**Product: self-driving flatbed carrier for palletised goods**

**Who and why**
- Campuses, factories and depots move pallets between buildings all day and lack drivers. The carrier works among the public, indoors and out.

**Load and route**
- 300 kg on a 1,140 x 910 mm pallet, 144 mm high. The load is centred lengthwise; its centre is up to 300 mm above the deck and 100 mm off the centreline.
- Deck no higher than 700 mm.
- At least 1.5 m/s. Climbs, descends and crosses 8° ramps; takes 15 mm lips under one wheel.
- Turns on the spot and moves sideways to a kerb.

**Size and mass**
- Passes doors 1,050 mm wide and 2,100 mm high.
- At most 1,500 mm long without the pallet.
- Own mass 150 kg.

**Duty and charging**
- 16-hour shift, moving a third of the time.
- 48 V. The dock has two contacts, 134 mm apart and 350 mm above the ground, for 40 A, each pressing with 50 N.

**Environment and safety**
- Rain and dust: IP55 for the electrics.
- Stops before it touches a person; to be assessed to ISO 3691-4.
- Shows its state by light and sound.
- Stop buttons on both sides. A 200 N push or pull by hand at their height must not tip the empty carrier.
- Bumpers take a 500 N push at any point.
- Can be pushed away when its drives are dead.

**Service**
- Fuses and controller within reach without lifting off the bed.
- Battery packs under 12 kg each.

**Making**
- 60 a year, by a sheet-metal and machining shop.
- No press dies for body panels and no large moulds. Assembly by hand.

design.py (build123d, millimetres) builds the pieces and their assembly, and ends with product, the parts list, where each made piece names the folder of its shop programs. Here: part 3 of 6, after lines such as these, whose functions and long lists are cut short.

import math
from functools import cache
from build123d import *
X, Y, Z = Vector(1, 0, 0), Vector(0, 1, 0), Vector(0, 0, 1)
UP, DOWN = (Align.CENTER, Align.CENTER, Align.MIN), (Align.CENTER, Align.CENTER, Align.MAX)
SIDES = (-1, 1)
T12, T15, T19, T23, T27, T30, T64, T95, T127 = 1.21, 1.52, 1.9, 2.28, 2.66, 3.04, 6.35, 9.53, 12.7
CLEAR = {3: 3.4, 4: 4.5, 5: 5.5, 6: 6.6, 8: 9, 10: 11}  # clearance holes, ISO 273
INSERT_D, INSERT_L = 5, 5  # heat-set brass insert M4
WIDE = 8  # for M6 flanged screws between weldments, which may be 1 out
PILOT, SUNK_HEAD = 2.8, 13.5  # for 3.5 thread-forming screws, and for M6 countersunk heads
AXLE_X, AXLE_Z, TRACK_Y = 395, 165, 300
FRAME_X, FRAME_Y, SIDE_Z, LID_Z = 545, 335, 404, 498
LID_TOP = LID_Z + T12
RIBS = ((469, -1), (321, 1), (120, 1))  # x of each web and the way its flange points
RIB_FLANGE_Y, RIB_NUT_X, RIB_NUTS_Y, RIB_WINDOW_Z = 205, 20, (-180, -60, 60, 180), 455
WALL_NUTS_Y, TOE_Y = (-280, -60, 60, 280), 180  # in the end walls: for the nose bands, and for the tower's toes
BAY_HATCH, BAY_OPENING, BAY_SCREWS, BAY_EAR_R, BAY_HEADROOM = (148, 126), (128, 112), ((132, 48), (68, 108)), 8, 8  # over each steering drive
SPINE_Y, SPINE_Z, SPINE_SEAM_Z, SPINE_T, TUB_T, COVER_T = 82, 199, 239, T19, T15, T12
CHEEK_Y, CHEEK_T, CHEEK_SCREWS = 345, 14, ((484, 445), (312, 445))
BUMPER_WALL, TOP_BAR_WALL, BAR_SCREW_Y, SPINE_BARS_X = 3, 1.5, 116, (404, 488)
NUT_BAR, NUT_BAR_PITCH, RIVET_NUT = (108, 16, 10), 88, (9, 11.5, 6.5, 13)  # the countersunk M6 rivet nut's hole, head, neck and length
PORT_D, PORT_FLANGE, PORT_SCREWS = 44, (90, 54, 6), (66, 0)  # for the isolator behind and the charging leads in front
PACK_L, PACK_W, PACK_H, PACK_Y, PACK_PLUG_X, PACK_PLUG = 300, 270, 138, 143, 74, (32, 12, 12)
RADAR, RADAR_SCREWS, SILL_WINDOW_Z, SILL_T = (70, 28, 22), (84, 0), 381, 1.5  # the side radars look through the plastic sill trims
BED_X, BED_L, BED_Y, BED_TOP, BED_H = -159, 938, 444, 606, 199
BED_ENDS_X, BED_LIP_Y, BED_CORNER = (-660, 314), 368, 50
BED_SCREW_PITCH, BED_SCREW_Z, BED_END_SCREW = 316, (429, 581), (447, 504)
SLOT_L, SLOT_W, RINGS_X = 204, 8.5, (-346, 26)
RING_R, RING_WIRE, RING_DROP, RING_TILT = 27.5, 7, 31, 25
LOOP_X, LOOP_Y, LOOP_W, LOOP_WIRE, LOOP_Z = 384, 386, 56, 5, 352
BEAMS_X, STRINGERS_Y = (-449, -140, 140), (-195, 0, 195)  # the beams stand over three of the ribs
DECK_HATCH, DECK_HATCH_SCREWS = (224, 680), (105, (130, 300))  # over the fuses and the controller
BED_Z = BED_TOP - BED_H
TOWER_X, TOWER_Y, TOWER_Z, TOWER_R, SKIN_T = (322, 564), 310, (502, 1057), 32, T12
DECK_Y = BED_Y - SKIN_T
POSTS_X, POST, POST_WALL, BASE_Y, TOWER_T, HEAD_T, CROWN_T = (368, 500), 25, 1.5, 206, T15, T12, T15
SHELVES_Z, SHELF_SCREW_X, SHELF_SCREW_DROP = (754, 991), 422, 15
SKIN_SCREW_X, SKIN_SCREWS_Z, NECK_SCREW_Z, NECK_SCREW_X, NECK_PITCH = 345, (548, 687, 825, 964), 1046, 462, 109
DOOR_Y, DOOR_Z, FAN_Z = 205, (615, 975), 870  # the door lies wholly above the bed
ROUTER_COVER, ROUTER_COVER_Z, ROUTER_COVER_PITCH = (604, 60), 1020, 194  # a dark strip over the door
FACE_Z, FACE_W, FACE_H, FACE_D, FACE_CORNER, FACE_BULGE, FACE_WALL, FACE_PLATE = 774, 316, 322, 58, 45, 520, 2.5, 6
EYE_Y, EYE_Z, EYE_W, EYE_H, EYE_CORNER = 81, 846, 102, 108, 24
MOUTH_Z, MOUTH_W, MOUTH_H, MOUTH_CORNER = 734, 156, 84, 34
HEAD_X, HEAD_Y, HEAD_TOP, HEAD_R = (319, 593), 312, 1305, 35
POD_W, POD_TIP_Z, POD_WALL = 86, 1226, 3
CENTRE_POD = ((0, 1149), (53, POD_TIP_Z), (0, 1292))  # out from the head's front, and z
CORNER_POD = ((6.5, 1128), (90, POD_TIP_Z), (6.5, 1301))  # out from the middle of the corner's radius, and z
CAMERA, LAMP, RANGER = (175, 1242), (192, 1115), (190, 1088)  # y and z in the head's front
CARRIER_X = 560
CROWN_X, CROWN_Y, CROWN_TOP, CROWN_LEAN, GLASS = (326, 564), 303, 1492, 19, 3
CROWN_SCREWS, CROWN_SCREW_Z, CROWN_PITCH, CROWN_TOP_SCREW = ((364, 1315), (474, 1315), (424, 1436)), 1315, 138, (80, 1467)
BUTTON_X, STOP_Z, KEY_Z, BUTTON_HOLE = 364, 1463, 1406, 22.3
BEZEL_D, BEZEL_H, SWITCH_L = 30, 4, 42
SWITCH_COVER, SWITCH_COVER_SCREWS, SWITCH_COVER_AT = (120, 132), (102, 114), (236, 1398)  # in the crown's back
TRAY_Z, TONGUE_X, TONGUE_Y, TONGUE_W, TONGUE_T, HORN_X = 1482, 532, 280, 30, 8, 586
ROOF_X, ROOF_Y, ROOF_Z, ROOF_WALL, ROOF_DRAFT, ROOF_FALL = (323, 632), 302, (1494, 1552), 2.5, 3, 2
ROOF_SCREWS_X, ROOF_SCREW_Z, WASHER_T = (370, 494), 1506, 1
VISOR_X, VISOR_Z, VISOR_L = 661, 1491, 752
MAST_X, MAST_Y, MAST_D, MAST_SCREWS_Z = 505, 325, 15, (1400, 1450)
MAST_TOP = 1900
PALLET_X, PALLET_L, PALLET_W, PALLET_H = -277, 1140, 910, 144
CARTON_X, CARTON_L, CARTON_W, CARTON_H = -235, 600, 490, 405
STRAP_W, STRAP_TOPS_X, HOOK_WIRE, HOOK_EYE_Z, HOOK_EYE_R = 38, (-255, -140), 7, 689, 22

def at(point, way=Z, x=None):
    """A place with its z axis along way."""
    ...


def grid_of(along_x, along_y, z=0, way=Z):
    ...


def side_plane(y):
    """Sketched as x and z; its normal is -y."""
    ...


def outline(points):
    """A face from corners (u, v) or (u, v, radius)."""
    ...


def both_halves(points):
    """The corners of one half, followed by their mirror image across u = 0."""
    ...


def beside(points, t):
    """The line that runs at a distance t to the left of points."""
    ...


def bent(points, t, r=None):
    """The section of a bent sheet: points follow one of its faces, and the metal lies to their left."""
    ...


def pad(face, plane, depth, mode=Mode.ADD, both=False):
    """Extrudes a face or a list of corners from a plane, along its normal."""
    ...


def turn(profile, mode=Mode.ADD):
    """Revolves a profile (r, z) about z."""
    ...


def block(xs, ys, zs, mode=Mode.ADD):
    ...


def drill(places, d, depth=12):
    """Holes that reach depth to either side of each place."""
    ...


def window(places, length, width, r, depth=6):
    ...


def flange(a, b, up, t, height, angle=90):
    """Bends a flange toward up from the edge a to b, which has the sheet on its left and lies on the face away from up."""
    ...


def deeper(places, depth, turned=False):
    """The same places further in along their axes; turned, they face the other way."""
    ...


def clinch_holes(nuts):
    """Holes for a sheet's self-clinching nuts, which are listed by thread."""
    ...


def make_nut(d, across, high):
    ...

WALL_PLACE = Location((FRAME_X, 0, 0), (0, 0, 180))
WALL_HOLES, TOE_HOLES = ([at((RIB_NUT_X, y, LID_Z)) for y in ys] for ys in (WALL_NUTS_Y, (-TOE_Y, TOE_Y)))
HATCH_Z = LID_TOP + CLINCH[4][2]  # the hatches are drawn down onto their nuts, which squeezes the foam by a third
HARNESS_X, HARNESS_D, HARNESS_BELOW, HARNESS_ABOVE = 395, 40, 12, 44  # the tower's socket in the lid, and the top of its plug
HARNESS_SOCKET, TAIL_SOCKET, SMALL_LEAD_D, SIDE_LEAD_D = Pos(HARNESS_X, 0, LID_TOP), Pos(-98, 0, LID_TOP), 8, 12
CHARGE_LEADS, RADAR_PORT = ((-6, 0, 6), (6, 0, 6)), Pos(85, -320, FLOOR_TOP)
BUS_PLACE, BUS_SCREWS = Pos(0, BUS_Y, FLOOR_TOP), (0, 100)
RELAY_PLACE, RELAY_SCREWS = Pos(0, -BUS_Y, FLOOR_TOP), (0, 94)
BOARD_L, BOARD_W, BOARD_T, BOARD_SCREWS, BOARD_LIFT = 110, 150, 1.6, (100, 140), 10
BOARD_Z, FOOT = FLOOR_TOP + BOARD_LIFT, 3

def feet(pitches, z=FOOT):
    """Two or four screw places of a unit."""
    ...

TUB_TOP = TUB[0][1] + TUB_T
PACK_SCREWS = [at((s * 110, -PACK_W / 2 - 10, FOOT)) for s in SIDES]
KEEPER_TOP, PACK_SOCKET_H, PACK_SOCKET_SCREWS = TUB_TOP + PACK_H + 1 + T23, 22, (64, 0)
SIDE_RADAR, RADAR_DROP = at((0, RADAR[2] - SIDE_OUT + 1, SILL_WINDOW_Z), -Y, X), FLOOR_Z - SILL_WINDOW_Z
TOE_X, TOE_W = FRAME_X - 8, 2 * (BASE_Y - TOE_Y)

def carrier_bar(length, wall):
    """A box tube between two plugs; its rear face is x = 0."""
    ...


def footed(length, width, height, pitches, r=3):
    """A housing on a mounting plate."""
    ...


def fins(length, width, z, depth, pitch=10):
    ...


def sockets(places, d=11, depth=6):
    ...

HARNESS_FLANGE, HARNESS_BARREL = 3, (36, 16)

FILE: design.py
@cache
def make_harness_socket():
    """The lid lies below z = 0."""
    r, (barrel, top) = HARNESS_D / 2, HARNESS_BARREL
    with BuildPart() as socket_body:
        turn([(0, -HARNESS_BELOW), (r, -HARNESS_BELOW, 0.8), (r, 0), (r + 4, 0), (r + 4, HARNESS_FLANGE, 0.5), (barrel / 2, HARNESS_FLANGE),
              (barrel / 2, top, 0.8), (0, top)])
    return socket_body.part


@cache
def make_harness_plug():
    """Its coupling ring screws onto the socket's barrel."""
    (barrel, top), low = HARNESS_BARREL, HARNESS_FLANGE + 2
    with BuildPart() as plug_body:
        turn([(0, top), (barrel / 2, top), (barrel / 2, low, 0.5), (barrel / 2 + 4, low, 0.5), (barrel / 2 + 4, top + 8, 2), (16, top + 8),
              (16, HARNESS_ABOVE, 2), (0, HARNESS_ABOVE)])
    return plug_body.part


@cache
def make_breather():
    """The wall lies below z = 0; the cross hole drains it flush with the wall's inside."""
    with BuildPart() as breather:
        turn([(3, -10), (7, -10, 0.6), (7, 0), (9, 0), (9, 6, 1.5), (0, 6), (0, 2), (3, 2)])
        drill([at((0, 0, -SPINE_T - 1.5), X)], 3, 8)
    return breather.part


@cache
def make_radar():
    """It looks along z, and its wide field lies along x."""
    with BuildPart() as radar:
        footed(*RADAR, RADAR_SCREWS)
    return radar.part


@cache
def make_bus():
    with BuildPart() as bus:
        footed(124, 84, 26, BUS_SCREWS)
        with Locations((0, 0, 26)):
            with GridLocations(14, 0, 8, 1):
                Box(6, 22, 8, align=UP)  # blade fuses
    return bus.part


@cache
def make_relay():
    with BuildPart() as relay:
        footed(104, 78, 24, RELAY_SCREWS)
        for s in SIDES:
            block((-45, 45), (s * 26, s * 36), (24, 30))  # terminals
    return relay.part


@cache
def make_controller_board():
    with BuildPart() as board:
        Box(BOARD_L, BOARD_W, BOARD_T, align=UP)
        drill(grid_of(*BOARD_SCREWS), 3.2)
    return board.part

@cache
def make_standoff(d, across, high):
    """Its stud is 2 d long, and its tapped hole 7 deep."""
    with BuildPart() as standoff:
        add(make_nut(d, across, high))
        turn([(0, -2 * d), (d / 2, -2 * d, 0.3), (d / 2, high - 7), (0, high - 7)])
    return standoff.part


@cache
def make_grommet(hole, panel, leads=None):
    """The panel lies below z = 0. It is open, or closed except for a tight hole round each of its leads."""
    r, rim, lip = hole / 2, hole / 2 + max(2, hole / 10), 2
    if leads and len(leads) == 1:
        r += max(0.4, round((hole - leads[0][2]) / 16, 1))  # the neck is squeezed between hole and cable
    bore = 0 if leads is not None else round(0.38 * hole, 1)
    nose = [(r - 1, -panel - lip), (hole / 2 + 1.2, -panel)] if hole == SMALL_LEAD_D else [(rim, -panel - lip, 1), (rim, -panel)]  # small ones are pushed in blind
    with BuildPart() as grommet:
        revolve(Plane.XZ * outline([(bore, -panel - lip), *nose, (r, -panel), (r, 0), (rim, 0), (rim, lip, 1), (bore, lip)]), Axis.Z)
        for x, y, d in leads or ():
            drill([Pos(x, y, 0)], d)
    return grommet.part


def port_flange():
    with BuildSketch() as plate:
        RectangleRounded(*PORT_FLANGE[:2], 7)
    extrude(plate.sketch, PORT_FLANGE[2])
    drill(feet(PORT_SCREWS), CLEAR[5])


@cache
def make_isolator():
    with BuildPart() as switch:
        port_flange()
        turn([(0, -SWITCH_L), (PORT_D / 2 - 1, -SWITCH_L, 2), (PORT_D / 2 - 1, 0), (0, 0)])
    return switch.part


@cache
def make_entry_plate():
    with BuildPart() as plate:
        port_flange()
        for x, y, d in CHARGE_LEADS:
            drill([Pos(x, y, 0)], d)
    return plate.part


@cache
def make_battery():
    with BuildPart() as pack:
        Box(PACK_L, PACK_W, PACK_H, align=UP)
        fillet(pack.edges().filter_by(Axis.Y), 6)
        block((-130, 130), (-PACK_W / 2 - 20, 0), (0, FOOT))
        pad([(-60, -PACK_W / 2), (-60, -PACK_W / 2 - 28, 10), (60, -PACK_W / 2 - 28, 10), (60, -PACK_W / 2), (50, -PACK_W / 2), (50, -PACK_W / 2 - 20, 4),
             (-50, -PACK_W / 2 - 20, 4), (-50, -PACK_W / 2)], Plane.XY.offset(100), 14)  # handle
        with Locations((PACK_PLUG_X, PACK_W / 2, KEEPER_TOP - TUB_TOP + PACK_SOCKET_H / 2)):
            Box(PACK_PLUG[0], PACK_PLUG[1] + 1, PACK_PLUG[2], align=(Align.CENTER, Align.MAX, Align.CENTER))  # keyed plug
        block((PACK_PLUG_X - 22, PACK_PLUG_X + 22), (PACK_W / 2 - 52, PACK_W / 2 - PACK_PLUG[1] - 0.5), (PACK_H, PACK_H + 24))
        drill(PACK_SCREWS, CLEAR[6], FOOT)
    return pack.part


@cache
def make_panel_switch():
    """A 22 mm panel device; z = 0 is the panel's face."""
    with BuildPart() as switch:
        turn([(0, -SWITCH_L), (9.5, -SWITCH_L), (9.5, -16), (11, -16, 0.6), (11, 0), (BEZEL_D / 2, 0), (BEZEL_D / 2, BEZEL_H, 1.5), (10, BEZEL_H),
              (10, BEZEL_H - 1), (0, BEZEL_H - 1)])
    return switch.part


@cache
def make_key_barrel():
    with BuildPart() as barrel:
        Cylinder(9, 3, align=UP)
        block((-1, 1), (-5, 5), (1, 3), Mode.SUBTRACT)
    return barrel.part


@cache
def make_isolator_knob():
    with BuildPart() as knob:
        Cylinder(16, 6, align=UP)
        pad([(-22, -4, 3), (22, -4, 3), (22, 4, 3), (-22, 4, 3)], Plane.XY.offset(4), 14)
    return knob.part


@cache
def make_mushroom():
    with BuildPart() as head:
        revolve(Plane.XZ * outline([(0, 0), (9.5, 0), (9.5, 6), (19, 6, 1), (19, 17, 7), (0, 17)]), Axis.Z)
    return head.part


# ---------------------------------------------------------------- bed

BED_SIDE_HOLES = [*[at((BED_X + k * BED_SCREW_PITCH, -BED_Y, z), -Y) for k in (-1, 0, 1) for z in BED_SCREW_Z],
                  *[at((BED_X + s * BED_END_SCREW[0], -BED_Y, BED_END_SCREW[1]), -Y) for s in SIDES]]
BED_SLOTS = [at((BED_X + s * BED_SCREW_PITCH / 2, -BED_Y, BED_SCREW_Z[1]), -Y, X) for s in SIDES]
OTHER_SIDE = Pos(BED_X, 0, 0) * Rot(0, 0, 180) * Pos(-BED_X, 0, 0)
LOOP_PLACES = [Pos(BED_X + i * LOOP_X, j * LOOP_Y, BED_Z) for i in SIDES for j in SIDES]
LOOP_HOLES = [place * Pos(s * LOOP_W / 2, 0, 0) for place in LOOP_PLACES for s in SIDES]
BEAM_HOLES = [at((0, y, LID_TOP + T19)) for y in RIB_NUTS_Y]
DECK_UNDER = BED_TOP - T19
END_Y = DECK_Y - 2 * T19
DECK_NUTS = {5: deeper([place * p for place in (Pos(), OTHER_SIDE) for p in BED_SIDE_HOLES], SKIN_T + T19, True)}
BEAM_WEB, BEAM_FOOT, BEAM_LEAD_Y, RING_PLATE = -16, 30, 100, (50, 40, 8)
BEAM_LIP_Z, BEAM_LIP, WALL_WINDOW = 514, 16, (220, 108)  # the beams' ends clear the cheeks and meet the walls between their windows
REAR_RADAR = at((BED_ENDS_X[0] + RADAR[2], 0, DECK_UNDER - RADAR_DROP), -X, -Y)  # its face is flush with the bed's end
DECK_HATCH_HOLES = [at((i * DECK_HATCH_SCREWS[0], j * y, BED_TOP)) for i in SIDES for j in SIDES for y in DECK_HATCH_SCREWS[1]]
BEAM_NUTS = {4: [at((DECK_HATCH_SCREWS[0] - BEAMS_X[2], j * y, DECK_UNDER - T19), -Z) for j in SIDES for y in DECK_HATCH_SCREWS[1]]}
TAIL_LAMPS = [at((-17, s * (DECK_Y - T19), BED_END_SCREW[1]), Y * s, Z) for s in SIDES]


@cache
def make_bed_deck():
    rear, front = BED_X - BED_L / 2, BED_X + BED_L / 2
    with BuildPart() as deck:
        section = [(BED_LIP_Y, BED_Z), (DECK_Y, BED_Z), (DECK_Y, BED_TOP), (-DECK_Y, BED_TOP), (-DECK_Y, BED_Z), (-BED_LIP_Y, BED_Z)]
        pad(bent(section, T19), Plane.YZ.offset(rear), BED_L)
        block(BED_ENDS_X, (-END_Y, END_Y), (DECK_UNDER, BED_TOP))
        clinch_holes(DECK_NUTS)
        window([place * p for place in (Pos(), OTHER_SIDE) for p in BED_SLOTS], SLOT_L, SLOT_W, SLOT_W)
        drill(LOOP_HOLES, CLEAR[5])
        drill([at((x, y, BED_TOP)) for x in BEAMS_X for y in RIB_NUTS_Y], 16)  # for the key to the screws below
        window([Pos(0, 0, BED_TOP)], *DECK_HATCH, 10)
        window([at((BED_X + i * BED_SCREW_PITCH / 2, j * DECK_Y, 498), Y, X) for i in SIDES for j in SIDES], *WALL_WINDOW, 24)  # behind the sides
        window([Pos(BED_X, s * BED_LIP_Y, BED_Z) for s in SIDES], 640, 96, 20)  # the lips are full only at the tie loops
    return deck.part


@cache
def make_deck_hatch():
    with BuildPart() as hatch:
        with BuildSketch(Plane.XY.offset(DECK_UNDER)):
            RectangleRounded(DECK_HATCH[0] - 1, DECK_HATCH[1] - 1, 9.5)
        extrude(amount=T19)
        drill(DECK_HATCH_HOLES, CLEAR[4])
        drill([Pos(0, s * (DECK_HATCH[1] / 2 - 40), BED_TOP) for s in SIDES], 20)  # for a finger
    return hatch.part


@cache
def make_bed_beam():
    """The holes of its foot lie on x = 0. Its ends are welded to the deck's walls, and a lip stiffens the edge that overhangs the foot"""
    web, low, high, wall = BEAM_WEB, LID_TOP + 2 * T19, DECK_UNDER - 2 * T19, DECK_Y - T19
    lip_y, lip_z = (RIB_FLANGE_Y + 14, END_Y), BEAM_LIP_Z + 2 * T19
    with BuildPart() as beam:
        pad(both_halves([(RIB_FLANGE_Y, low), (RIB_FLANGE_Y, lip_z, 8), (wall, lip_z), (wall, high)]), Plane.YZ.offset(web), T19)
        flange((web, -RIB_FLANGE_Y, low), (web, RIB_FLANGE_Y, low), X, T19, BEAM_FOOT)
        flange((web + T19, -END_Y, high), (web + T19, END_Y, high), -X, T19, 28)
        for s in SIDES:
            flange(*[(web, s * y, lip_z) for y in lip_y[::s]], X, T19, BEAM_LIP)
        drill([at((web, s * wall, BED_SCREW_Z[1]), X) for s in SIDES], 13, 2 * T19)  # slides past the deck's nuts
        drill([at((web, y, 552), X) for y in (-BEAM_LEAD_Y, 0, BEAM_LEAD_Y)], 50)
        drill(BEAM_HOLES, WIDE, 3)
        clinch_holes(BEAM_NUTS)
    return beam.part


@cache
def make_bed_stringer():
    """Stands on the feet of the two rear beams: it braces the bed fore and aft, and carries a pallet's middle blocks"""
    half, foot, arch = (BEAMS_X[1] - BEAMS_X[0]) / 2 - BEAM_WEB - T19, LID_TOP + T19, HATCH_Z + 15
    toe = half + T19 - BEAM_FOOT
    with BuildPart() as stringer:
        pad(both_halves([(toe, arch, 4), (toe, foot), (half - 2.5, foot), (half, foot + 2.5), (half, DECK_UNDER)]), side_plane(0), T19 / 2, both=True)
        drill([at((x, 0, (arch + DECK_UNDER) / 2), Y) for x in (-96, 0, 96)], 50)
    return stringer.part


@cache
def make_lip_gusset():
    """Between the legs of a tie loop"""
    wall, low = DECK_Y - T19, BED_Z + T19
    with BuildPart() as gusset:
        pad([(BED_LIP_Y + 4, low), (wall - 3, low), (wall, low + 3), (wall, low + 70), (wall - 5, low + 70), (BED_LIP_Y + 4, low + 5)], Plane.YZ,
            T19 / 2, both=True)
    return gusset.part


@cache
def make_ring_plate():
    """Slides behind a slot; the deck above keeps it from turning."""
    with BuildPart() as plate:
        Box(*RING_PLATE, align=UP)
        drill([Pos()], 8)
    return plate.part


@cache
def make_bed_end():
    """Its outer face is x = 0."""
    low, corner = BED_Z + 2 * T19, DECK_Y - T19
    high = DECK_UNDER - T19
    with BuildPart() as end:
        pad(bent([(-46, -corner), (0, -corner), (0, corner), (-46, corner)], T19), Plane.XY.offset(low), high - low)
        block((-T19, 0), (-END_Y, END_Y), (high, DECK_UNDER))
        pad(both_halves([(CHEEK_Y + 6, 0), (CHEEK_Y + 6, 518, 8)]), Plane.YZ, 4, Mode.SUBTRACT, both=True)  # over the chassis
        window([at((0, 0, REAR_RADAR.position.Z), X, Y)], RADAR_SCREWS[0] + 18, RADAR[1] + 4, 3, 4)  # for the radar at the rear
        for s in SIDES:
            for z in (BED_SCREW_Z[0] + 3, BED_SCREW_Z[1] - 1):
                drill([at((0, s * (corner - 22), z), X), at((-29, s * corner, z), Y)], 22, 4)
            window([at((0, s * (corner - 22), BED_END_SCREW[1] + 2), X, Z)], 112, 14, 7, 4)
            window([at((-50, s * corner, BED_END_SCREW[1]), Y, X)], 66, 14, 7, 4)  # slides past a nut of the deck
    return end.part


@cache
def make_bed_side():
    with BuildPart() as side:
        half = [(BED_L / 2, BED_Z, 4), (BED_L / 2, BED_TOP - BED_CORNER, 2), (BED_L / 2 - BED_CORNER, BED_TOP - 1, 2)]
        pad([(BED_X + p[0], *p[1:]) for p in both_halves(half)], side_plane(-DECK_Y), SKIN_T)
        drill(BED_SIDE_HOLES, CLEAR[5])
        window(BED_SLOTS, SLOT_L, SLOT_W, SLOT_W)
    return side.part


LOOP_TOP, LOOP_THREAD = 12, 20


@cache
def make_tie_loop():
    low = LOOP_Z - BED_Z + LOOP_WIRE / 2 + LOOP_W / 2
    with BuildPart() as loop:
        with BuildLine(Plane.XZ):
            Line((-LOOP_W / 2, LOOP_TOP), (-LOOP_W / 2, low))
            ThreePointArc((-LOOP_W / 2, low), (0, low - LOOP_W / 2), (LOOP_W / 2, low))
            Line((LOOP_W / 2, low), (LOOP_W / 2, LOOP_TOP))
        with BuildSketch(Plane(origin=(-LOOP_W / 2, 0, LOOP_TOP))):
            Circle(LOOP_WIRE / 2)
        sweep()
    return loop.part


CLIP_T, RING_PIVOT = 3, 3 + RING_WIRE / 2


@cache
def make_ring_clip():
    """z = 0 lies on the bed's side, y points up, and the screw passes through the origin."""
    with BuildPart() as clip:
        pad([(-19, -RING_DROP), (19, -RING_DROP), (19, 11, 9), (-19, 11, 9)], Plane.XY, CLIP_T)
        with Locations(at((0, -RING_DROP, RING_PIVOT), X)):
            Cylinder(RING_PIVOT, 38)
        drill([at((0, -RING_DROP, RING_PIVOT), X)], RING_WIRE + 0.2, 20)
        drill([Pos()], CLEAR[8])
    return clip.part


RING_REACH = 46


@cache
def make_lashing_ring():
    """Its straight bar lies along x."""
    with BuildPart() as lash:
        path = outline([(-RING_R, 0, 7), (RING_R, 0, 7), (RING_R, RING_REACH, RING_R - 0.5), (-RING_R, RING_REACH, RING_R - 0.5)]).outer_wire()
        with BuildSketch(Plane(origin=path @ 0, z_dir=path % 0)):
            Circle(RING_WIRE / 2)
        sweep(path=path)
    return lash.part


@cache
def make_tail_lamp():
    with BuildPart() as lamp:
        pad([(-32, -13, 8), (32, -13, 8), (32, 13, 8), (-32, 13, 8)], Plane.XY, 18)
        fillet(lamp.faces().sort_by(Axis.Z)[-1].edges(), 6)
    return lamp.part


# ---------------------------------------------------------------- tower

SKIN_IN_X, SKIN_IN_Y, BACK_IN = TOWER_X[1] - SKIN_T, TOWER_Y - SKIN_T, TOWER_X[0] + TOWER_T
SHELF_Y, SHELF_FLANGE_X = SKIN_IN_Y - 2 * TOWER_T, (385, 525)
POST_PLACES = [Pos(x, s * TOE_Y, LID_TOP + T30) for x in POSTS_X for s in SIDES]
POST_L = TOWER_Z[1] - TOWER_T - LID_TOP - T30
BASE_HOLES = [*[at((x + way * RIB_NUT_X, y, LID_TOP + T30)) for x, way in RIBS[:2] for y in RIB_NUTS_Y],
              *deeper([WALL_PLACE * p for p in TOE_HOLES], -T12 - T30)]


def on_both_sides(points, y):
    return [at((x, s * y, z), Y * s) for s in SIDES for x, z in points]


SKIN_BACK_HOLES = on_both_sides([(SKIN_SCREW_X, z) for z in (*SKIN_SCREWS_Z[1:], NECK_SCREW_Z)], TOWER_Y)
SKIN_FOOT_HOLES = on_both_sides([(SKIN_SCREW_X, SKIN_SCREWS_Z[0])], TOWER_Y)
SKIN_SHELF_HOLES = on_both_sides([(SHELF_SCREW_X, z - SHELF_SCREW_DROP) for z in SHELVES_Z], TOWER_Y)
SKIN_NECK_HOLES = [*on_both_sides([(NECK_SCREW_X, NECK_SCREW_Z)], TOWER_Y), *[at((TOWER_X[1], k * NECK_PITCH, NECK_SCREW_Z), X) for k in range(-2, 3)]]
FACE_PLACE = at((TOWER_X[1], 0, FACE_Z), X, Y)
FACE_HOLES = grid_of(250, 260, -SKIN_T, -Z)
DOOR_HOLES = [at((TOWER_X[0] - T12, s * (DOOR_Y - 8), z), -X) for s in SIDES for z in (DOOR_Z[0] + 10, sum(DOOR_Z) / 2, DOOR_Z[1] - 10)]
FAN_PLACE, FAN, FAN_T, FAN_PITCH = at((TOWER_X[0], 0, FAN_Z), X, Y), 80, 25, 71.5
HEAD_FLOOR_TOP = TOWER_Z[1] + TOWER_T
HEAD_HOLES = [at((x, s * 215, HEAD_FLOOR_TOP)) for x in (360, 500) for s in SIDES]
SHELF_UNIT_X, SHELF_UNIT_SCREWS, SHELF_LEAD, TRAY_WINDOW_X = 455, (90, 160), (358, 0), sum(POSTS_X) / 2
SHELF_UNIT_HOLES = [Pos(SHELF_UNIT_X, 0, 0) * p for p in grid_of(*SHELF_UNIT_SCREWS, -TOWER_T, -Z)]
RISER_D, SOCKETS_Y, SOCKETS_Z = 50, (-40, -24, -8, 8, 24, 40), (20, 38)
FACE_LEAD, FACE_LEAD_D, FACE_RADAR_Y = Pos(0, 25, 0), 20, -108  # the front radar stands on the skin and looks through the face's chin
FRONT_RADAR = FACE_PLACE * Pos(0, FACE_RADAR_Y, 0)
ROUTER_COVER_PLACE = at((TOWER_X[0], 0, ROUTER_COVER_Z), -X, Y)
ROUTER_COVER_HOLES = [Pos(k * ROUTER_COVER_PITCH, 0, T12) for k in (-1.5, -0.5, 0.5, 1.5)]
SKIN_NUTS = {4: deeper([FRONT_RADAR * p for p in feet(RADAR_SCREWS, 0)], SKIN_T, True)}
SHELF_NUTS = {6: on_both_sides([(SHELF_SCREW_X, -SHELF_SCREW_DROP)], TOWER_T - SKIN_IN_Y)}
NECK_NUTS = {4: deeper(SKIN_NECK_HOLES, SKIN_T + TOWER_T, True), 6: deeper(HEAD_HOLES, 2 * TOWER_T, True)}
BACK_NUTS = {4: deeper([*SKIN_BACK_HOLES, *DOOR_HOLES, *[ROUTER_COVER_PLACE * p for p in ROUTER_COVER_HOLES]], SKIN_T + TOWER_T, True),
             6: deeper(SKIN_FOOT_HOLES, SKIN_T + TOWER_T, True)}


@cache
def make_tower_base():
    with BuildPart() as base:
        half = [(BACK_IN, BASE_Y), (TOE_X, BASE_Y, 4), (TOE_X, BASE_Y - TOE_W, 4), (465, BASE_Y - TOE_W, 12)]
        pad([*half, *[(x, -y, *r) for x, y, *r in half[::-1]]], Plane.XY.offset(LID_TOP), T30)
        drill(BASE_HOLES, WIDE)
        window([at((HARNESS_X, 0, LID_TOP), Z, Y)], 290, 70, 20)
    return base.part


@cache
def make_tower_post():
    with BuildPart() as post:
        with BuildSketch():
            RectangleRounded(POST, POST, 2)
            RectangleRounded(POST - 2 * POST_WALL, POST - 2 * POST_WALL, 2 - POST_WALL, mode=Mode.SUBTRACT)
        extrude(amount=POST_L)
    return post.part


def tower_tray(top, front):
    """A plate with a flange down each side and a hole for the harness."""
    pad([(BACK_IN, -SHELF_Y), (SHELF_FLANGE_X[1] + 2, -SHELF_Y), (front, 30 - SHELF_Y), (front, SHELF_Y - 30), (SHELF_FLANGE_X[1] + 2, SHELF_Y),
         (BACK_IN, SHELF_Y)],
        Plane.XY.offset(top - TOWER_T), TOWER_T)
    for s in SIDES:
        flange(*[(x, s * SHELF_Y, top) for x in SHELF_FLANGE_X[::s]], -Z, TOWER_T, 26)
    drill([at((*SHELF_LEAD, top))], RISER_D)
    window([Pos(TRAY_WINDOW_X, s * 262, top) for s in SIDES], 160, 50, 20)


def neck_windows():
    """Through the neck tray and the head's floor, which lies on it."""
    window([at((462, 0, TOWER_Z[1]), Z, Y)], 250, 110, 20)
    window([Pos(TRAY_WINDOW_X, s * TOE_Y, TOWER_Z[1]) for s in SIDES], 80, 74, 20)


@cache
def make_tower_shelf():
    """Its top is z = 0."""
    with BuildPart() as shelf:
        tower_tray(0, TOWER_X[1] - 12)
        window([Pos(p.position.X, p.position.Y, 0) for p in POST_PLACES], POST + 0.2, POST + 0.2, 1)
        window([Pos(TRAY_WINDOW_X, s * 165, 0) for s in SIDES], 80, 110, 20)
        window([Pos(SHELF_UNIT_X, 0, 0)], 70, 140, 20)
        drill(SHELF_UNIT_HOLES, CLEAR[4])
        clinch_holes(SHELF_NUTS)
    return shelf.part


@cache
def make_neck_tray():
    top, front = TOWER_Z[1], SKIN_IN_X - 2 * TOWER_T
    with BuildPart() as tray:
        tower_tray(top, front)
        flange((front, SHELF_Y - 34, top), (front, 34 - SHELF_Y, top), -Z, TOWER_T, 26)
        neck_windows()
        clinch_holes(NECK_NUTS)
        drill(CARRIER_HOLES, CLEAR[10])  # room for the carrier's nuts
    return tray.part


@cache
def make_tower_back():
    with BuildPart() as back:
        section = [(360, SKIN_IN_Y), (TOWER_X[0], SKIN_IN_Y), (TOWER_X[0], -SKIN_IN_Y), (360, -SKIN_IN_Y)]
        pad(bent(section, TOWER_T), Plane.XY.offset(LID_TOP), TOWER_Z[1] - LID_TOP)
        window([at((TOWER_X[0], 0, sum(DOOR_Z) / 2), X, Z)], DOOR_Z[1] - DOOR_Z[0] - 30, 2 * DOOR_Y - 36, 12)
        window([ROUTER_COVER_PLACE * Pos(k * ROUTER_COVER_PITCH, 0, 0) for k in (-1, 0, 1)], ROUTER_COVER_PITCH - 26, ROUTER_COVER[1] - 16, 12)
        over_bay_hatches()
        clinch_holes(BACK_NUTS)
    return back.part


def over_bay_hatches():
    """Raises a wall's lower edge behind the cheeks, so that the hatches slide out under it"""
    for s in SIDES:
        block((0, AXLE_X + BAY_HATCH[0] / 2 + 40), (s * BASE_Y, s * FRAME_Y), (LID_Z, LID_TOP + BAY_HEADROOM), Mode.SUBTRACT)


def flat_cover(size, holes):
    with BuildSketch() as plate:
        RectangleRounded(*size, 5)
    extrude(plate.sketch, T12)
    drill(holes, CLEAR[4])


@cache
def make_router_cover():
    with BuildPart() as cover:
        flat_cover(ROUTER_COVER, ROUTER_COVER_HOLES)
    return cover.part


def wrapped(rear, front, half):
    """Three sides of a box in plan, anticlockwise."""
    return [(rear, -half), (front, -half), (front, half), (rear, half)]


@cache
def make_tower_skin():
    with BuildPart() as skin:
        pad(bent(wrapped(TOWER_X[0] + 3, TOWER_X[1], TOWER_Y), SKIN_T, TOWER_R - SKIN_T), Plane.XY.offset(TOWER_Z[0]), TOWER_Z[1] - TOWER_Z[0])
        drill([*SKIN_BACK_HOLES, *SKIN_NECK_HOLES], CLEAR[4], 3)
        drill([*SKIN_FOOT_HOLES, *SKIN_SHELF_HOLES], CLEAR[6], 3)
        window([at((TOWER_X[0], s * TOWER_Y, 971), Y, X) for s in SIDES], 50, 4, 2)
        drill([FACE_PLACE * p for p in FACE_HOLES], CLEAR[4], 3)
        drill([FACE_PLACE * FACE_LEAD], FACE_LEAD_D, 3)
        over_bay_hatches()
        clinch_holes(SKIN_NUTS)
    return skin.part


@cache
def make_service_door():
    with BuildPart() as door:
        pad([(-DOOR_Y, DOOR_Z[0], 6), (DOOR_Y, DOOR_Z[0], 6), (DOOR_Y, DOOR_Z[1], 6), (-DOOR_Y, DOOR_Z[1], 6)], Plane.YZ.offset(TOWER_X[0] - T12), T12)
        drill(DOOR_HOLES, CLEAR[4])
        drill([FAN_PLACE * p for p in grid_of(FAN_PITCH, FAN_PITCH)], CLEAR[4])
        for k in range(-3, 4):  # outlet before the fan, inlets below it
            window([FAN_PLACE * Pos(0, 9.5 * k, 0)], 2 * math.sqrt(37 ** 2 - (9.5 * k) ** 2), 6.5, 4)
            window([at((TOWER_X[0], s * 70, 690 + 12 * k), X, Y) for s in SIDES], 110, 6.5, 4)
    return door.part


@cache
def make_fan():
    with BuildPart() as fan:
        with BuildSketch():
            RectangleRounded(FAN, FAN, 4)
            Circle(FAN / 2 - 1.8, mode=Mode.SUBTRACT)
            Circle(17.5)
        extrude(amount=FAN_T)
        with Locations((0, 0, 1.5)):
            with PolarLocations(0, 2, 45, 180):
                Box(FAN - 2, 3, 3)
        with Locations(*[Rot(0, 0, k * 360 / 7) * Location((26.5, 0, 14), (40, 0, 0)) for k in range(7)]):
            Box(20, 19, 1.2)
        drill(grid_of(FAN_PITCH, FAN_PITCH), 4.4, FAN_T)
    return fan.part


@cache
def make_shelf_unit(length, width, height):
    with BuildPart() as unit:
        Box(length, width, height, align=UP)
        fins(length, width - 10, height, height / 5, 12)
        drill(grid_of(*SHELF_UNIT_SCREWS), 4, 8)
        sockets([at((-length / 2, y, z), -X) for y in SOCKETS_Y for z in SOCKETS_Z if z < height - 15], 11, 4)
        sockets([at((0, s * width / 2, SOCKETS_Z[0]), Y * s) for s in SIDES], 11, 4)
    return unit.part


# ---------------------------------------------------------------- face: x runs to the robot's left, y up, z forward from the skin

FACE_DRAFT = 3
EYES = [Pos(s * EYE_Y, EYE_Z - FACE_Z, 0) for s in SIDES]
MOUTH = Pos(0, MOUTH_Z - FACE_Z, 0)
MATRIX, MATRIX_H, EYE_SPACER, EYE_BOSS_D = 76, 16, 35, 10
MATRIX_SCREWS, EYE_SCREW_SEAT = (92, 0), 50.6  # at the top and bottom of each eye, into the spacers that hold its matrix
INSERTS = [*deeper(FACE_HOLES, SKIN_T), *[eye * Rot(0, 0, 90) * p for eye in EYES for p in feet(MATRIX_SCREWS, FACE_PLATE)]]


def bulge(depth):
    """All that lies behind the face's curved front, or a surface that much inside it."""
    return Solid.make_cylinder(FACE_BULGE - depth, 2 * FACE_H, Plane(origin=(0, -FACE_H, FACE_D - FACE_BULGE), z_dir=Y))


@cache
def face_body(inset):
    with BuildPart() as body:
        with BuildSketch():
            RectangleRounded(FACE_W - 2 * inset, FACE_H - 2 * inset, FACE_CORNER - inset)
        extrude(amount=FACE_D + 2, taper=FACE_DRAFT)
        add(bulge(inset), mode=Mode.INTERSECT)
        fillet(body.faces().sort_by(Axis.Z)[-1].edges(), 10 - inset)
    return body.part


@cache
def make_face_shell():
    with BuildPart() as shell:
        add(face_body(0))
        add(face_body(FACE_WALL), mode=Mode.SUBTRACT)
        split(bisect_by=Plane.XY.offset(0.3))  # the plate inside bears on the skin, not this trimmed edge
        window(EYES, EYE_W, EYE_H, EYE_CORNER, 2 * FACE_D)
        window([MOUTH], MOUTH_W, MOUTH_H, MOUTH_CORNER, 2 * FACE_D)
    return shell.part


@cache
def make_face_plate():
    inset = FACE_WALL + FACE_PLATE * math.tan(math.radians(FACE_DRAFT))
    with BuildPart() as plate:
        with BuildSketch():
            RectangleRounded(FACE_W - 2 * inset, FACE_H - 2 * inset, FACE_CORNER - inset)
            with Locations((0, FACE_RADAR_Y)):
                RectangleRounded(200, 56, 16, mode=Mode.SUBTRACT)
            with Locations(*EYES, (0, 96)):
                RectangleRounded(62, 70, 16, mode=Mode.SUBTRACT)
            with Locations((0, -28)):
                with GridLocations(180, 0, 2, 1):
                    RectangleRounded(90, 72, 16, mode=Mode.SUBTRACT)
        extrude(amount=FACE_PLATE)
        drill(INSERTS, INSERT_D)
        drill([FACE_LEAD], FACE_LEAD_D + 7)
    return plate.part


def face_insert(place, width, height, corner):
    """Fills a window of the shell and is bonded behind it by a flange."""
    with BuildPart() as insert:
        for grow, outer, inner in ((-0.3, 0, FACE_WALL + 2), (3.5, FACE_WALL + 0.05, FACE_WALL + 2)):
            with BuildPart():
                with BuildSketch(Plane(place)):
                    RectangleRounded(width + 2 * grow, height + 2 * grow, corner + grow)
                extrude(amount=FACE_D + 1)
                add(bulge(outer), mode=Mode.INTERSECT)
                add(bulge(inner), mode=Mode.SUBTRACT)
    return insert.part


@cache
def make_eye_lens():
    """Its middle lies on y = 0, so that it fits either eye."""
    with BuildPart() as lens:
        add(face_insert(Pos(EYE_Y, 0, 0), EYE_W, EYE_H, EYE_CORNER))
        with BuildPart(mode=Mode.SUBTRACT):  # flutes that spread the light
            with Locations((EYE_Y, 0, 0)):
                with GridLocations(0, 10, 1, 9):
                    Box(EYE_W - 22, 1.2, FACE_D + 1, align=UP)
                with GridLocations(10, 0, 9, 1):
                    Box(1.2, EYE_H - 18, FACE_D + 1, align=UP)
            add(bulge(0.6), mode=Mode.SUBTRACT)
        seats = [Pos(EYE_Y, s * MATRIX_SCREWS[0] / 2, EYE_SCREW_SEAT) for s in SIDES]
        with Locations(*deeper(seats, 1)):
            Cylinder(EYE_BOSS_D / 2, EYE_SCREW_SEAT - 1 - FACE_PLATE - FOOT - EYE_SPACER, align=DOWN)  # bosses that stand on the spacers
        with Locations(*deeper(seats, -3)):
            CounterBoreHole(CLEAR[4] / 2, 4.2, 3, FACE_D)
    return lens.part


@cache
def make_grille():
    with BuildPart() as grille:
        add(face_insert(Pos(), MOUTH_W, MOUTH_H, MOUTH_CORNER))
        with BuildSketch():
            with GridLocations(9, 9, 12, 6):
                Circle(1.6)
        extrude(amount=FACE_D + 1, mode=Mode.SUBTRACT)
    return grille.part


@cache
def make_led_matrix():
    with BuildPart() as matrix:
        footed(MATRIX, MATRIX, MATRIX_H, MATRIX_SCREWS)
    return matrix.part


@cache
def make_speaker():
    with BuildPart() as speaker:
        turn([(0, 0), (18, 0), (18, 14), (30, 28), (33, 28), (33, 31), (28, 31), (10, 20), (0, 23)])
    return speaker.part


# ---------------------------------------------------------------- head

HEAD_IN_X, HEAD_IN_Y = HEAD_X[1] - HEAD_T, HEAD_Y - HEAD_T
HEAD_BACK_HOLES = [at((HEAD_X[0] - SKIN_T, y, z), -X) for z in (TOWER_Z[1] + 15, HEAD_TOP - 15) for y in (-240, 0, 240)]
CENTRE_POD_PLACE = Pos(HEAD_X[1], 0, 0)
CORNER_POD_PLACES = [Location((HEAD_X[1] - HEAD_R, s * (HEAD_Y - HEAD_R), 0), (0, 0, s * 45)) for s in SIDES]
CENTRE_POD_HOLES = [at((-HEAD_T, s * 35, POD_TIP_Z), -X) for s in SIDES]
CORNER_POD_HOLES = [Rot(0, 0, s * 45) * at((HEAD_R - HEAD_T, s * 9, POD_TIP_Z), -X) for s in SIDES]
POD_LEAD_Z, DEPTH_CAMERA, DEPTH_FLANGE, DEPTH_SCREWS = 1215, (56, 28, 12), (76, 50, 2.5), (66, 0)
CARRIER_HOLES = [at((CARRIER_X - 20, s * 110, HEAD_FLOOR_TOP + T23)) for s in SIDES]
CARRIER_UNITS = {name: [at((CARRIER_X, s * y, z), X, Y) for s in SIDES] for name, (y, z) in (("camera", CAMERA), ("lamp", LAMP))}
CARRIER_SCREWS = [at((s * 9, 0, -T23), -Z) for s in SIDES]
RANGERS = [at((HEAD_X[1], k * RANGER[0], RANGER[1]), X) for k in (-1, 0, 1)]
LEAN = Vector(math.cos(math.radians(CROWN_LEAN)), 0, -math.sin(math.radians(CROWN_LEAN)))  # normal of the window's front
CROWN_FRONT = Plane(origin=(CROWN_X[1], 0, HEAD_TOP), x_dir=Y, z_dir=LEAN)
CROWN_IN_Y = CROWN_Y - GLASS
CROWN_SIDE_HOLES = on_both_sides(CROWN_SCREWS, CROWN_Y)
CROWN_FRONT_HOLES = [Location(CROWN_FRONT) * Pos(k * CROWN_PITCH, (CROWN_SCREW_Z - HEAD_TOP) / LEAN.X, 0) for k in (-1.5, -0.5, 0.5, 1.5)]
CROWN_TOP_HOLES = [Location(CROWN_FRONT) * Pos(s * CROWN_TOP_SCREW[0], (CROWN_TOP_SCREW[1] - HEAD_TOP) / LEAN.X, 0) for s in SIDES]
STOP_PLACES, KEY_PLACE = on_both_sides([(BUTTON_X, STOP_Z)], CROWN_Y), at((BUTTON_X, -CROWN_Y, KEY_Z), -Y)
MAST_HOLES = [at((MAST_X - 22, CROWN_Y + 4, z), Y) for z in MAST_SCREWS_Z]
MAST_LEAD = at((MAST_X, CROWN_Y, MAST_SCREWS_Z[0]), Y)
REAR_CAMERA = at((CROWN_X[0], 0, 1430), -X, Y)
SWITCH_COVER_PLACES = [at((CROWN_X[0], s * SWITCH_COVER_AT[0], SWITCH_COVER_AT[1]), -X, Y) for s in SIDES]
SWITCH_COVER_HOLES = grid_of(*SWITCH_COVER_SCREWS, T12)
ROOF_SLOPE = math.tan(math.radians(ROOF_DRAFT))
ROOF_HOLES = [at((x, s * (ROOF_Y - ROOF_SLOPE * (ROOF_SCREW_Z - ROOF_Z[0])), ROOF_SCREW_Z), (0, s, ROOF_SLOPE)) for s in SIDES for x in ROOF_SCREWS_X]

TONGUE_PLACES, TONGUE_HOLES = [Pos(TONGUE_X, s * TONGUE_Y, TRAY_Z + T23) for s in SIDES], feet((NUT_BAR_PITCH, 0), TONGUE_T)
POD_PORTS = [at((HEAD_X[1], 0, POD_LEAD_Z), X), *[place * at((HEAD_R, 0, POD_LEAD_Z), X) for place in CORNER_POD_PLACES]]
GNSS_PLACE, GNSS_SCREWS = Pos(470, 0, TRAY_Z + T23), (40, 0)
HEAD_FLOOR_NUTS = {4: deeper(HEAD_BACK_HOLES[:3], SKIN_T + TOWER_T, True), 5: deeper(CARRIER_HOLES, T23 + TOWER_T, True)}
HEAD_DECK_NUTS = {4: deeper(HEAD_BACK_HOLES[3:], SKIN_T + HEAD_T, True)}
CROWN_NUTS = {4: [*deeper([*CROWN_SIDE_HOLES, *deeper(MAST_HOLES, 4)], GLASS + CROWN_T, True),
                  *deeper([place * p for place in SWITCH_COVER_PLACES for p in SWITCH_COVER_HOLES], T12 + CROWN_T, True)]}
LEDGE_NUTS = {4: deeper(CROWN_FRONT_HOLES, GLASS + CROWN_T, True)}
TRAY_NUTS = {4: [*deeper(ROOF_HOLES, ROOF_WALL + T23, True), *deeper(CROWN_TOP_HOLES, GLASS + T23, True)]}


def head_plate(z, up, t):
    """Fills the head's plan, with a flange for the back cover."""
    rear, r = HEAD_X[0] + 2 * t, HEAD_R - HEAD_T
    pad([(rear, -HEAD_IN_Y), (HEAD_IN_X, -HEAD_IN_Y, r), (HEAD_IN_X, HEAD_IN_Y, r), (rear, HEAD_IN_Y)], Plane(origin=(0, 0, min(z, z + up * t))), t)
    flange((rear, up * 280, z), (rear, -up * 280, z), Z * up, t, 24)


@cache
def make_head_floor():
    with BuildPart() as floor:
        head_plate(TOWER_Z[1], 1, TOWER_T)
        drill([at((*SHELF_LEAD, TOWER_Z[1]))], RISER_D)
        neck_windows()
        window([Pos(TRAY_WINDOW_X, s * 262, TOWER_Z[1]) for s in SIDES], 160, 50, 20)
        drill(HEAD_HOLES, CLEAR[6])
        clinch_holes(HEAD_FLOOR_NUTS)
    return floor.part


@cache
def make_head_deck():
    with BuildPart() as deck:
        head_plate(HEAD_TOP, -1, HEAD_T)
        window([at((435, 0, HEAD_TOP), Z, Y)], 520, 170, 25)
        clinch_holes(HEAD_DECK_NUTS)
    return deck.part


@cache
def make_head_shell():
    with BuildPart() as shell:
        pad(bent(wrapped(*HEAD_X, HEAD_Y), HEAD_T, HEAD_R - HEAD_T), Plane.XY.offset(TOWER_Z[1]), HEAD_TOP - TOWER_Z[1])
        drill([*[CENTRE_POD_PLACE * p for p in CENTRE_POD_HOLES], *[place * p for place in CORNER_POD_PLACES for p in CORNER_POD_HOLES]], 3.9, 4)
        drill(POD_PORTS, SIDE_LEAD_D, 6)
        drill(CARRIER_UNITS["camera"], 25, 40)
        drill(CARRIER_UNITS["lamp"], 29, 40)
        drill(RANGERS, 14)
        drill([at((HEAD_X[1], 40, 1153), X)], 7)  # vent
    return shell.part


@cache
def make_head_back():
    with BuildPart() as back:
        pad([(-HEAD_Y, TOWER_Z[1], 2), (HEAD_Y, TOWER_Z[1], 2), (HEAD_Y, HEAD_TOP, 2), (-HEAD_Y, HEAD_TOP, 2)], Plane.YZ.offset(HEAD_X[0] - SKIN_T), SKIN_T)
        drill(HEAD_BACK_HOLES, CLEAR[4])
    return back.part


def pod_camera(profile):
    """On a pod's lower slope, with its x up the slope."""
    low, tip = Vector(profile[0][0], 0, profile[0][1]), Vector(profile[1][0], 0, profile[1][1])
    along = (tip - low).normalized()
    return at(tip - along * 42, Y.cross(along), along)


def pod(profile, holes, head):
    """A hollow wedge that sits on the given part of the head and holds a depth camera."""
    back = profile[0][0] - 10
    solid = [profile[0], (*profile[1], 3), profile[2]]
    inside = beside(profile, POD_WALL)
    with BuildPart() as wedge:
        pad(solid, side_plane(0), POD_W / 2, both=True)
        fillet(wedge.edges().filter_by(lambda e: abs(abs(e.center().Y) - POD_W / 2) < 0.01 and e.center().X > profile[0][0] + 1), 2)
        with BuildPart(mode=Mode.SUBTRACT):
            pad([(back, inside[0][1]), *inside, (back, inside[2][1])], side_plane(0), POD_W / 2 - POD_WALL, both=True)
            with Locations(*deeper(holes, HEAD_T)):
                Cylinder(6, 60, mode=Mode.SUBTRACT)
            with Locations(*[pod_camera(profile) * p for p in feet(DEPTH_SCREWS, 0)]):
                Cylinder(4, 18, mode=Mode.SUBTRACT)
        add(head, mode=Mode.SUBTRACT)
        window([pod_camera(profile)], DEPTH_CAMERA[0] + 0.6, DEPTH_CAMERA[1] + 0.6, 4, DEPTH_CAMERA[2] + 1)
        drill(holes, PILOT, 11)
        drill([pod_camera(profile) * p for p in feet(DEPTH_SCREWS, 0)], PILOT, 8)
    return wedge.part


@cache
def make_centre_pod():
    with BuildPart() as part:
        add(pod(CENTRE_POD, CENTRE_POD_HOLES, Pos(-50, 0, POD_TIP_Z) * Box(100, 200, 400, mode=Mode.PRIVATE)))
        with Locations(pod_camera(CENTRE_POD) * Pos(6, 0, -14)):
            with GridLocations(7, POD_W, 6, 2):
                Box(3, 2, 16, mode=Mode.SUBTRACT)  # louvres in both sides, blind against the rain
    return part.part


@cache
def make_corner_pod():
    corner = Solid.extrude(Rot(0, 0, -45) * outline([(-80, -80), (HEAD_R, -80), (HEAD_R, HEAD_R, HEAD_R), (-80, HEAD_R)]), Z * CROWN_TOP)
    with BuildPart() as part:
        add(pod(CORNER_POD, CORNER_POD_HOLES, corner))
    return part.part


@cache
def make_depth_camera():
    length, width, depth = DEPTH_CAMERA
    with BuildPart() as camera:
        with BuildSketch():
            RectangleRounded(*DEPTH_FLANGE[:2], 16)
        extrude(amount=DEPTH_FLANGE[2])
        with BuildSketch():
            RectangleRounded(length, width, 4)
        extrude(amount=-depth)
        drill([at((x, 0, DEPTH_FLANGE[2])) for x in (-18, 0, 18)], 12, 1.5)  # two lenses and the projector
        drill(feet(DEPTH_SCREWS), 3.9, 4)
    return camera.part


@cache
def make_camera_carrier():
    low = HEAD_FLOOR_TOP
    with BuildPart() as carrier:
        pad(both_halves([(150, low + 2 * T23), (165, LAMP[1] - 15, 5), (LAMP[0] + 20, LAMP[1] - 15, 5), (LAMP[0] + 20, CAMERA[1] + 15, 6)]),
            Plane.YZ.offset(CARRIER_X - T23), T23)
        flange((CARRIER_X, 140, low + 2 * T23), (CARRIER_X, -140, low + 2 * T23), -X, T23, 32)
        window([at((CARRIER_X, 0, 1160), X, Y)], 290, 166, 20)
        units = [place for places in CARRIER_UNITS.values() for place in places]
        drill([place * p for place in units for p in CARRIER_SCREWS], CLEAR[3])
        drill(units, 7)
        drill(CARRIER_HOLES, CLEAR[5], 4)
    return carrier.part


@cache
def make_head_unit(nose_d, lens_d):
    """A camera or a lamp: a square body on the carrier, and a barrel through the shell."""
    reach = HEAD_X[1] - CARRIER_X
    with BuildPart() as unit:
        Box(30, 30, 18, align=UP)
        turn([(0, 18), (nose_d / 2, 18), (nose_d / 2, reach + 1, 0.6), (lens_d / 2, reach + 1), (lens_d / 2, reach), (0, reach + 0.8)])
        drill(CARRIER_SCREWS, 3, T23 + 7)
    return unit.part


@cache
def make_ranger():
    with BuildPart() as ranger:
        turn([(0, -20), (7, -20, 1), (7, 0), (8.5, 0), (8.5, 1.5, 0.6), (0, 1.5)])
    return ranger.part


@cache
def make_crown_frame():
    with BuildPart() as frame:
        section = [(HORN_X, CROWN_IN_Y), (CROWN_X[0], CROWN_IN_Y), (CROWN_X[0], -CROWN_IN_Y), (HORN_X, -CROWN_IN_Y)]
        pad(bent(section, CROWN_T), Plane.XY.offset(HEAD_TOP), TRAY_Z - HEAD_TOP)
        pad([(520, HEAD_TOP), (HORN_X, HEAD_TOP), (HORN_X, TRAY_Z - 4)], side_plane(0), CROWN_Y, Mode.SUBTRACT, both=True)  # leans with the window
        clinch_holes(CROWN_NUTS)
        drill([*STOP_PLACES, KEY_PLACE], BUTTON_HOLE)
        drill([MAST_LEAD], 7)
        window([REAR_CAMERA], DEPTH_CAMERA[0] + 0.6, DEPTH_CAMERA[1] + 0.6, 4)
        drill([REAR_CAMERA * p for p in feet(DEPTH_SCREWS)], PILOT)
        window(SWITCH_COVER_PLACES, *[pitch - 6 for pitch in SWITCH_COVER_SCREWS], 20)
    return frame.part


@cache
def make_switch_cover():
    with BuildPart() as cover:
        flat_cover(SWITCH_COVER, SWITCH_COVER_HOLES)
    return cover.part


@cache
def make_window_ledge():
    foot = CROWN_X[1] - GLASS / LEAN.X
    with BuildPart() as ledge:
        pad(bent([(foot - 26, HEAD_TOP), (foot, HEAD_TOP), (foot - 24 * LEAN.Z, HEAD_TOP + 24 * LEAN.X)], CROWN_T), side_plane(0), 240, both=True)
        clinch_holes(LEDGE_NUTS)
    return ledge.part


@cache
def make_crown_window():
    with BuildPart() as former:
        pad([(-CROWN_Y, -400), (CROWN_Y, -400), (CROWN_Y, 0, HEAD_R), (-CROWN_Y, 0, HEAD_R)],
            Plane(origin=CROWN_FRONT.origin, x_dir=Y, z_dir=-CROWN_FRONT.y_dir), 400, both=True)
        block((CROWN_X[0] + 4, 700), (-400, 400), (HEAD_TOP + 1, CROWN_TOP - 1), Mode.INTERSECT)
        for s in SIDES:  # the top bar's brackets pass here
            block((HORN_X - 4, 700), (s * (TONGUE_Y - TONGUE_W / 2 - 3), s * 400), (TRAY_Z, CROWN_TOP), Mode.SUBTRACT)
    outside = [f for f in former.faces() if f.bounding_box().size.Z > 100 and f.normal_at().X > -0.9]
    with BuildPart() as glass:
        add(Solid.thicken(Shell(outside), -GLASS))
        drill([*CROWN_SIDE_HOLES, *CROWN_FRONT_HOLES, *CROWN_TOP_HOLES, *MAST_HOLES], CLEAR[5], 8)  # wide, as acrylic grows more than the frame
        drill([*STOP_PLACES, KEY_PLACE], BUTTON_HOLE)
        drill([MAST_LEAD], 7)
        window([Location(CROWN_FRONT) * Pos(0, (CROWN_TOP - HEAD_TOP) / LEAN.X, 0)], 8, 16, 3)  # for the top edge's cable
    return glass.part


@cache
def make_roof_tray():
    reach = 2 * T23 * math.tan(math.radians(45 + ROOF_DRAFT / 2))
    half = ROOF_Y - ROOF_WALL + ROOF_SLOPE * (ROOF_Z[0] - TRAY_Z) - reach
    top, lip = TRAY_Z + T23, CROWN_TOP_SCREW[0] + 16
    front = CROWN_X[1] - ((top - HEAD_TOP) * LEAN.Z + GLASS) / LEAN.X - 2 * T23 * math.tan(math.radians(45 + CROWN_LEAN / 2))
    with BuildPart() as tray:
        right = [(CROWN_X[0], -half), (524, -half), (524, -CROWN_IN_Y), (HORN_X, -CROWN_IN_Y), (front, 26 - CROWN_IN_Y)]
        pad([*right, *[(x, -y) for x, y in right[::-1]]], Plane.XY.offset(TRAY_Z), T23)
        for s in SIDES:
            flange(*[(x, s * half, TRAY_Z) for x in (520, 352)[::s]], Z, T23, 32, 90 + ROOF_DRAFT)
        flange((front, lip, top), (front, -lip, top), -Z, T23, 28, 90 + CROWN_LEAN)  # lies behind the window's upper edge
        window([at((465, s * 165, TRAY_Z), Z, X) for s in SIDES], 200, 180, 25)
        clinch_holes(TRAY_NUTS)
        drill([place * p for place in TONGUE_PLACES for p in TONGUE_HOLES], CLEAR[6])
        drill([GNSS_PLACE * p for p in feet(GNSS_SCREWS)], CLEAR[4])
        drill([GNSS_PLACE], 12)
    return tray.part


@cache
def make_bar_bracket():
    with BuildPart() as bracket:
        block((-NUT_BAR[0] / 2, VISOR_X - TONGUE_X), (-TONGUE_W / 2, TONGUE_W / 2), (0, TONGUE_T))
        drill(TONGUE_HOLES, CLEAR[6])
    return bracket.part


@cache
def roof_body(inset):
    rear, front, half = ROOF_X[0] + inset, ROOF_X[1] - inset, ROOF_Y - inset
    with BuildPart() as body:
        with BuildSketch(Plane.XY.offset(ROOF_Z[0])):
            add(outline([(rear, -half, 22 - inset), (front, -half, 40 - inset), (front, half, 40 - inset), (rear, half, 22 - inset)]))
        extrude(amount=80, taper=ROOF_DRAFT)
        split(bisect_by=Plane(origin=(sum(ROOF_X) / 2, 0, ROOF_Z[1] - inset), z_dir=Z.rotate(Axis.Y, -ROOF_FALL)), keep=Keep.BOTTOM)  # rain runs off to the rear
        fillet(body.faces().sort_by(Axis.Z)[-1].edges(), 17 - inset)
    return body.part


@cache
def make_roof():
    with BuildPart() as roof:
        add(roof_body(0))
        add(roof_body(ROOF_WALL), mode=Mode.SUBTRACT)
        drill(ROOF_HOLES, CLEAR[4], 5)
    return roof.part


@cache
def make_top_bar():
    with BuildPart() as bar:
        carrier_bar(VISOR_L, TOP_BAR_WALL)
    return bar.part


@cache
def make_gnss_antenna():
    with BuildPart() as antenna:
        revolve(Plane.XZ * outline([(0, 0), (36, 0), (34, 22, 12), (0, 22)]), Axis.Z)
        drill(feet(GNSS_SCREWS, 0), 4, 8)
    return antenna.part


@cache
def make_mast():
    low, high = MAST_SCREWS_Z[0] - 14, MAST_SCREWS_Z[1] + 14
    with BuildPart() as mast:
        block((MAST_X - 32, MAST_X + 12), (CROWN_Y, CROWN_Y + 4), (low, high))
        block((MAST_X - 12, MAST_X + 12), (CROWN_Y, MAST_Y + 12), (low, high))
        with Locations((MAST_X, MAST_Y, high)):
            Cylinder(MAST_D / 2, MAST_TOP - high, align=UP)
        fillet(mast.faces().sort_by(Axis.Z)[-1].edges(), 5)
        drill(MAST_HOLES, CLEAR[4], 5)
    return mast.part


# ---------------------------------------------------------------- cargo

PALLET_TOP = BED_TOP + PALLET_H
RING_APEX = Vector(0, BED_Y + RING_PIVOT + RING_REACH * math.sin(math.radians(RING_TILT)),
                   BED_SCREW_Z[1] - RING_DROP + RING_REACH * math.cos(math.radians(RING_TILT)))
HOOK_R = 11
HOOK_Y = RING_APEX.Y + HOOK_R


@cache
def make_pallet():
    board, stump = 22, 125
    with BuildPart() as pallet:
        with GridLocations(0, (PALLET_W - stump) / 2, 1, 3):
            Box(PALLET_L, stump, 10, align=UP)
        with GridLocations((PALLET_L - stump) / 2, (PALLET_W - stump) / 2, 3, 3):
            Box(stump, stump, PALLET_H - board, align=UP)
        with Locations((0, 0, PALLET_H - board)):
            with GridLocations((PALLET_L - stump) / 2, 0, 3, 1):
                Box(stump, PALLET_W, board, align=DOWN)
            with GridLocations(0, (PALLET_W - stump) / 5, 1, 6):
                Box(PALLET_L, stump, board, align=UP)
    return pallet.part


@cache
def make_carton():
    with BuildPart() as carton:
        Box(CARTON_L, CARTON_W, CARTON_H, align=UP)
        block((-CARTON_L, CARTON_L), (-1, 1), (CARTON_H - 2, CARTON_H), Mode.SUBTRACT)  # between the flaps
    return carton.part


@cache
def make_strap(which):
    eye_top = HOOK_EYE_Z + HOOK_EYE_R
    way = both_halves([(HOOK_Y - 1, eye_top - 1), (HOOK_Y - 1, eye_top + 10), (PALLET_W / 2 + 6, PALLET_TOP + 6), (CARTON_W / 2, PALLET_TOP + CARTON_H)])
    xs, widths = [*[RINGS_X[which]] * 3, STRAP_TOPS_X[which]], [14, 24, STRAP_W, STRAP_W]
    with BuildPart() as strap:
        sections = [Face(Wire.make_polygon([(x - w / 2, *a), (x + w / 2, *a), (x + w / 2, *b), (x - w / 2, *b)]))
                    for x, w, a, b in zip([*xs, *xs[::-1]], [*widths, *widths[::-1]], way, beside(way, -2))]
        loft(sections, ruled=True)
        add([Location((RINGS_X[which], s * RING_APEX.Y, RING_APEX.Z), (0, 0, 90 - 90 * s)) * hook() for s in SIDES])
    return strap.part


@cache
def hook():
    """Its bend hangs under the top of a lashing ring, which passes through the origin; y points outward."""
    centre, eye = HOOK_R - (HOOK_WIRE + RING_WIRE) / 2, HOOK_EYE_Z - RING_APEX.Z
    with BuildPart() as wire:
        with BuildLine(Plane.YZ):
            ThreePointArc((-HOOK_R, centre), (0, centre - HOOK_R), (HOOK_R, centre))
            Line((HOOK_R, centre), (HOOK_R, eye - HOOK_EYE_R))
        with BuildSketch(Plane(origin=(0, -HOOK_R, centre))):
            Circle(HOOK_WIRE / 2 - 0.2)
        sweep()
        with Locations(at((0, HOOK_R, eye), Y)):
            Torus(HOOK_EYE_R, HOOK_WIRE / 2)
    return wire.part
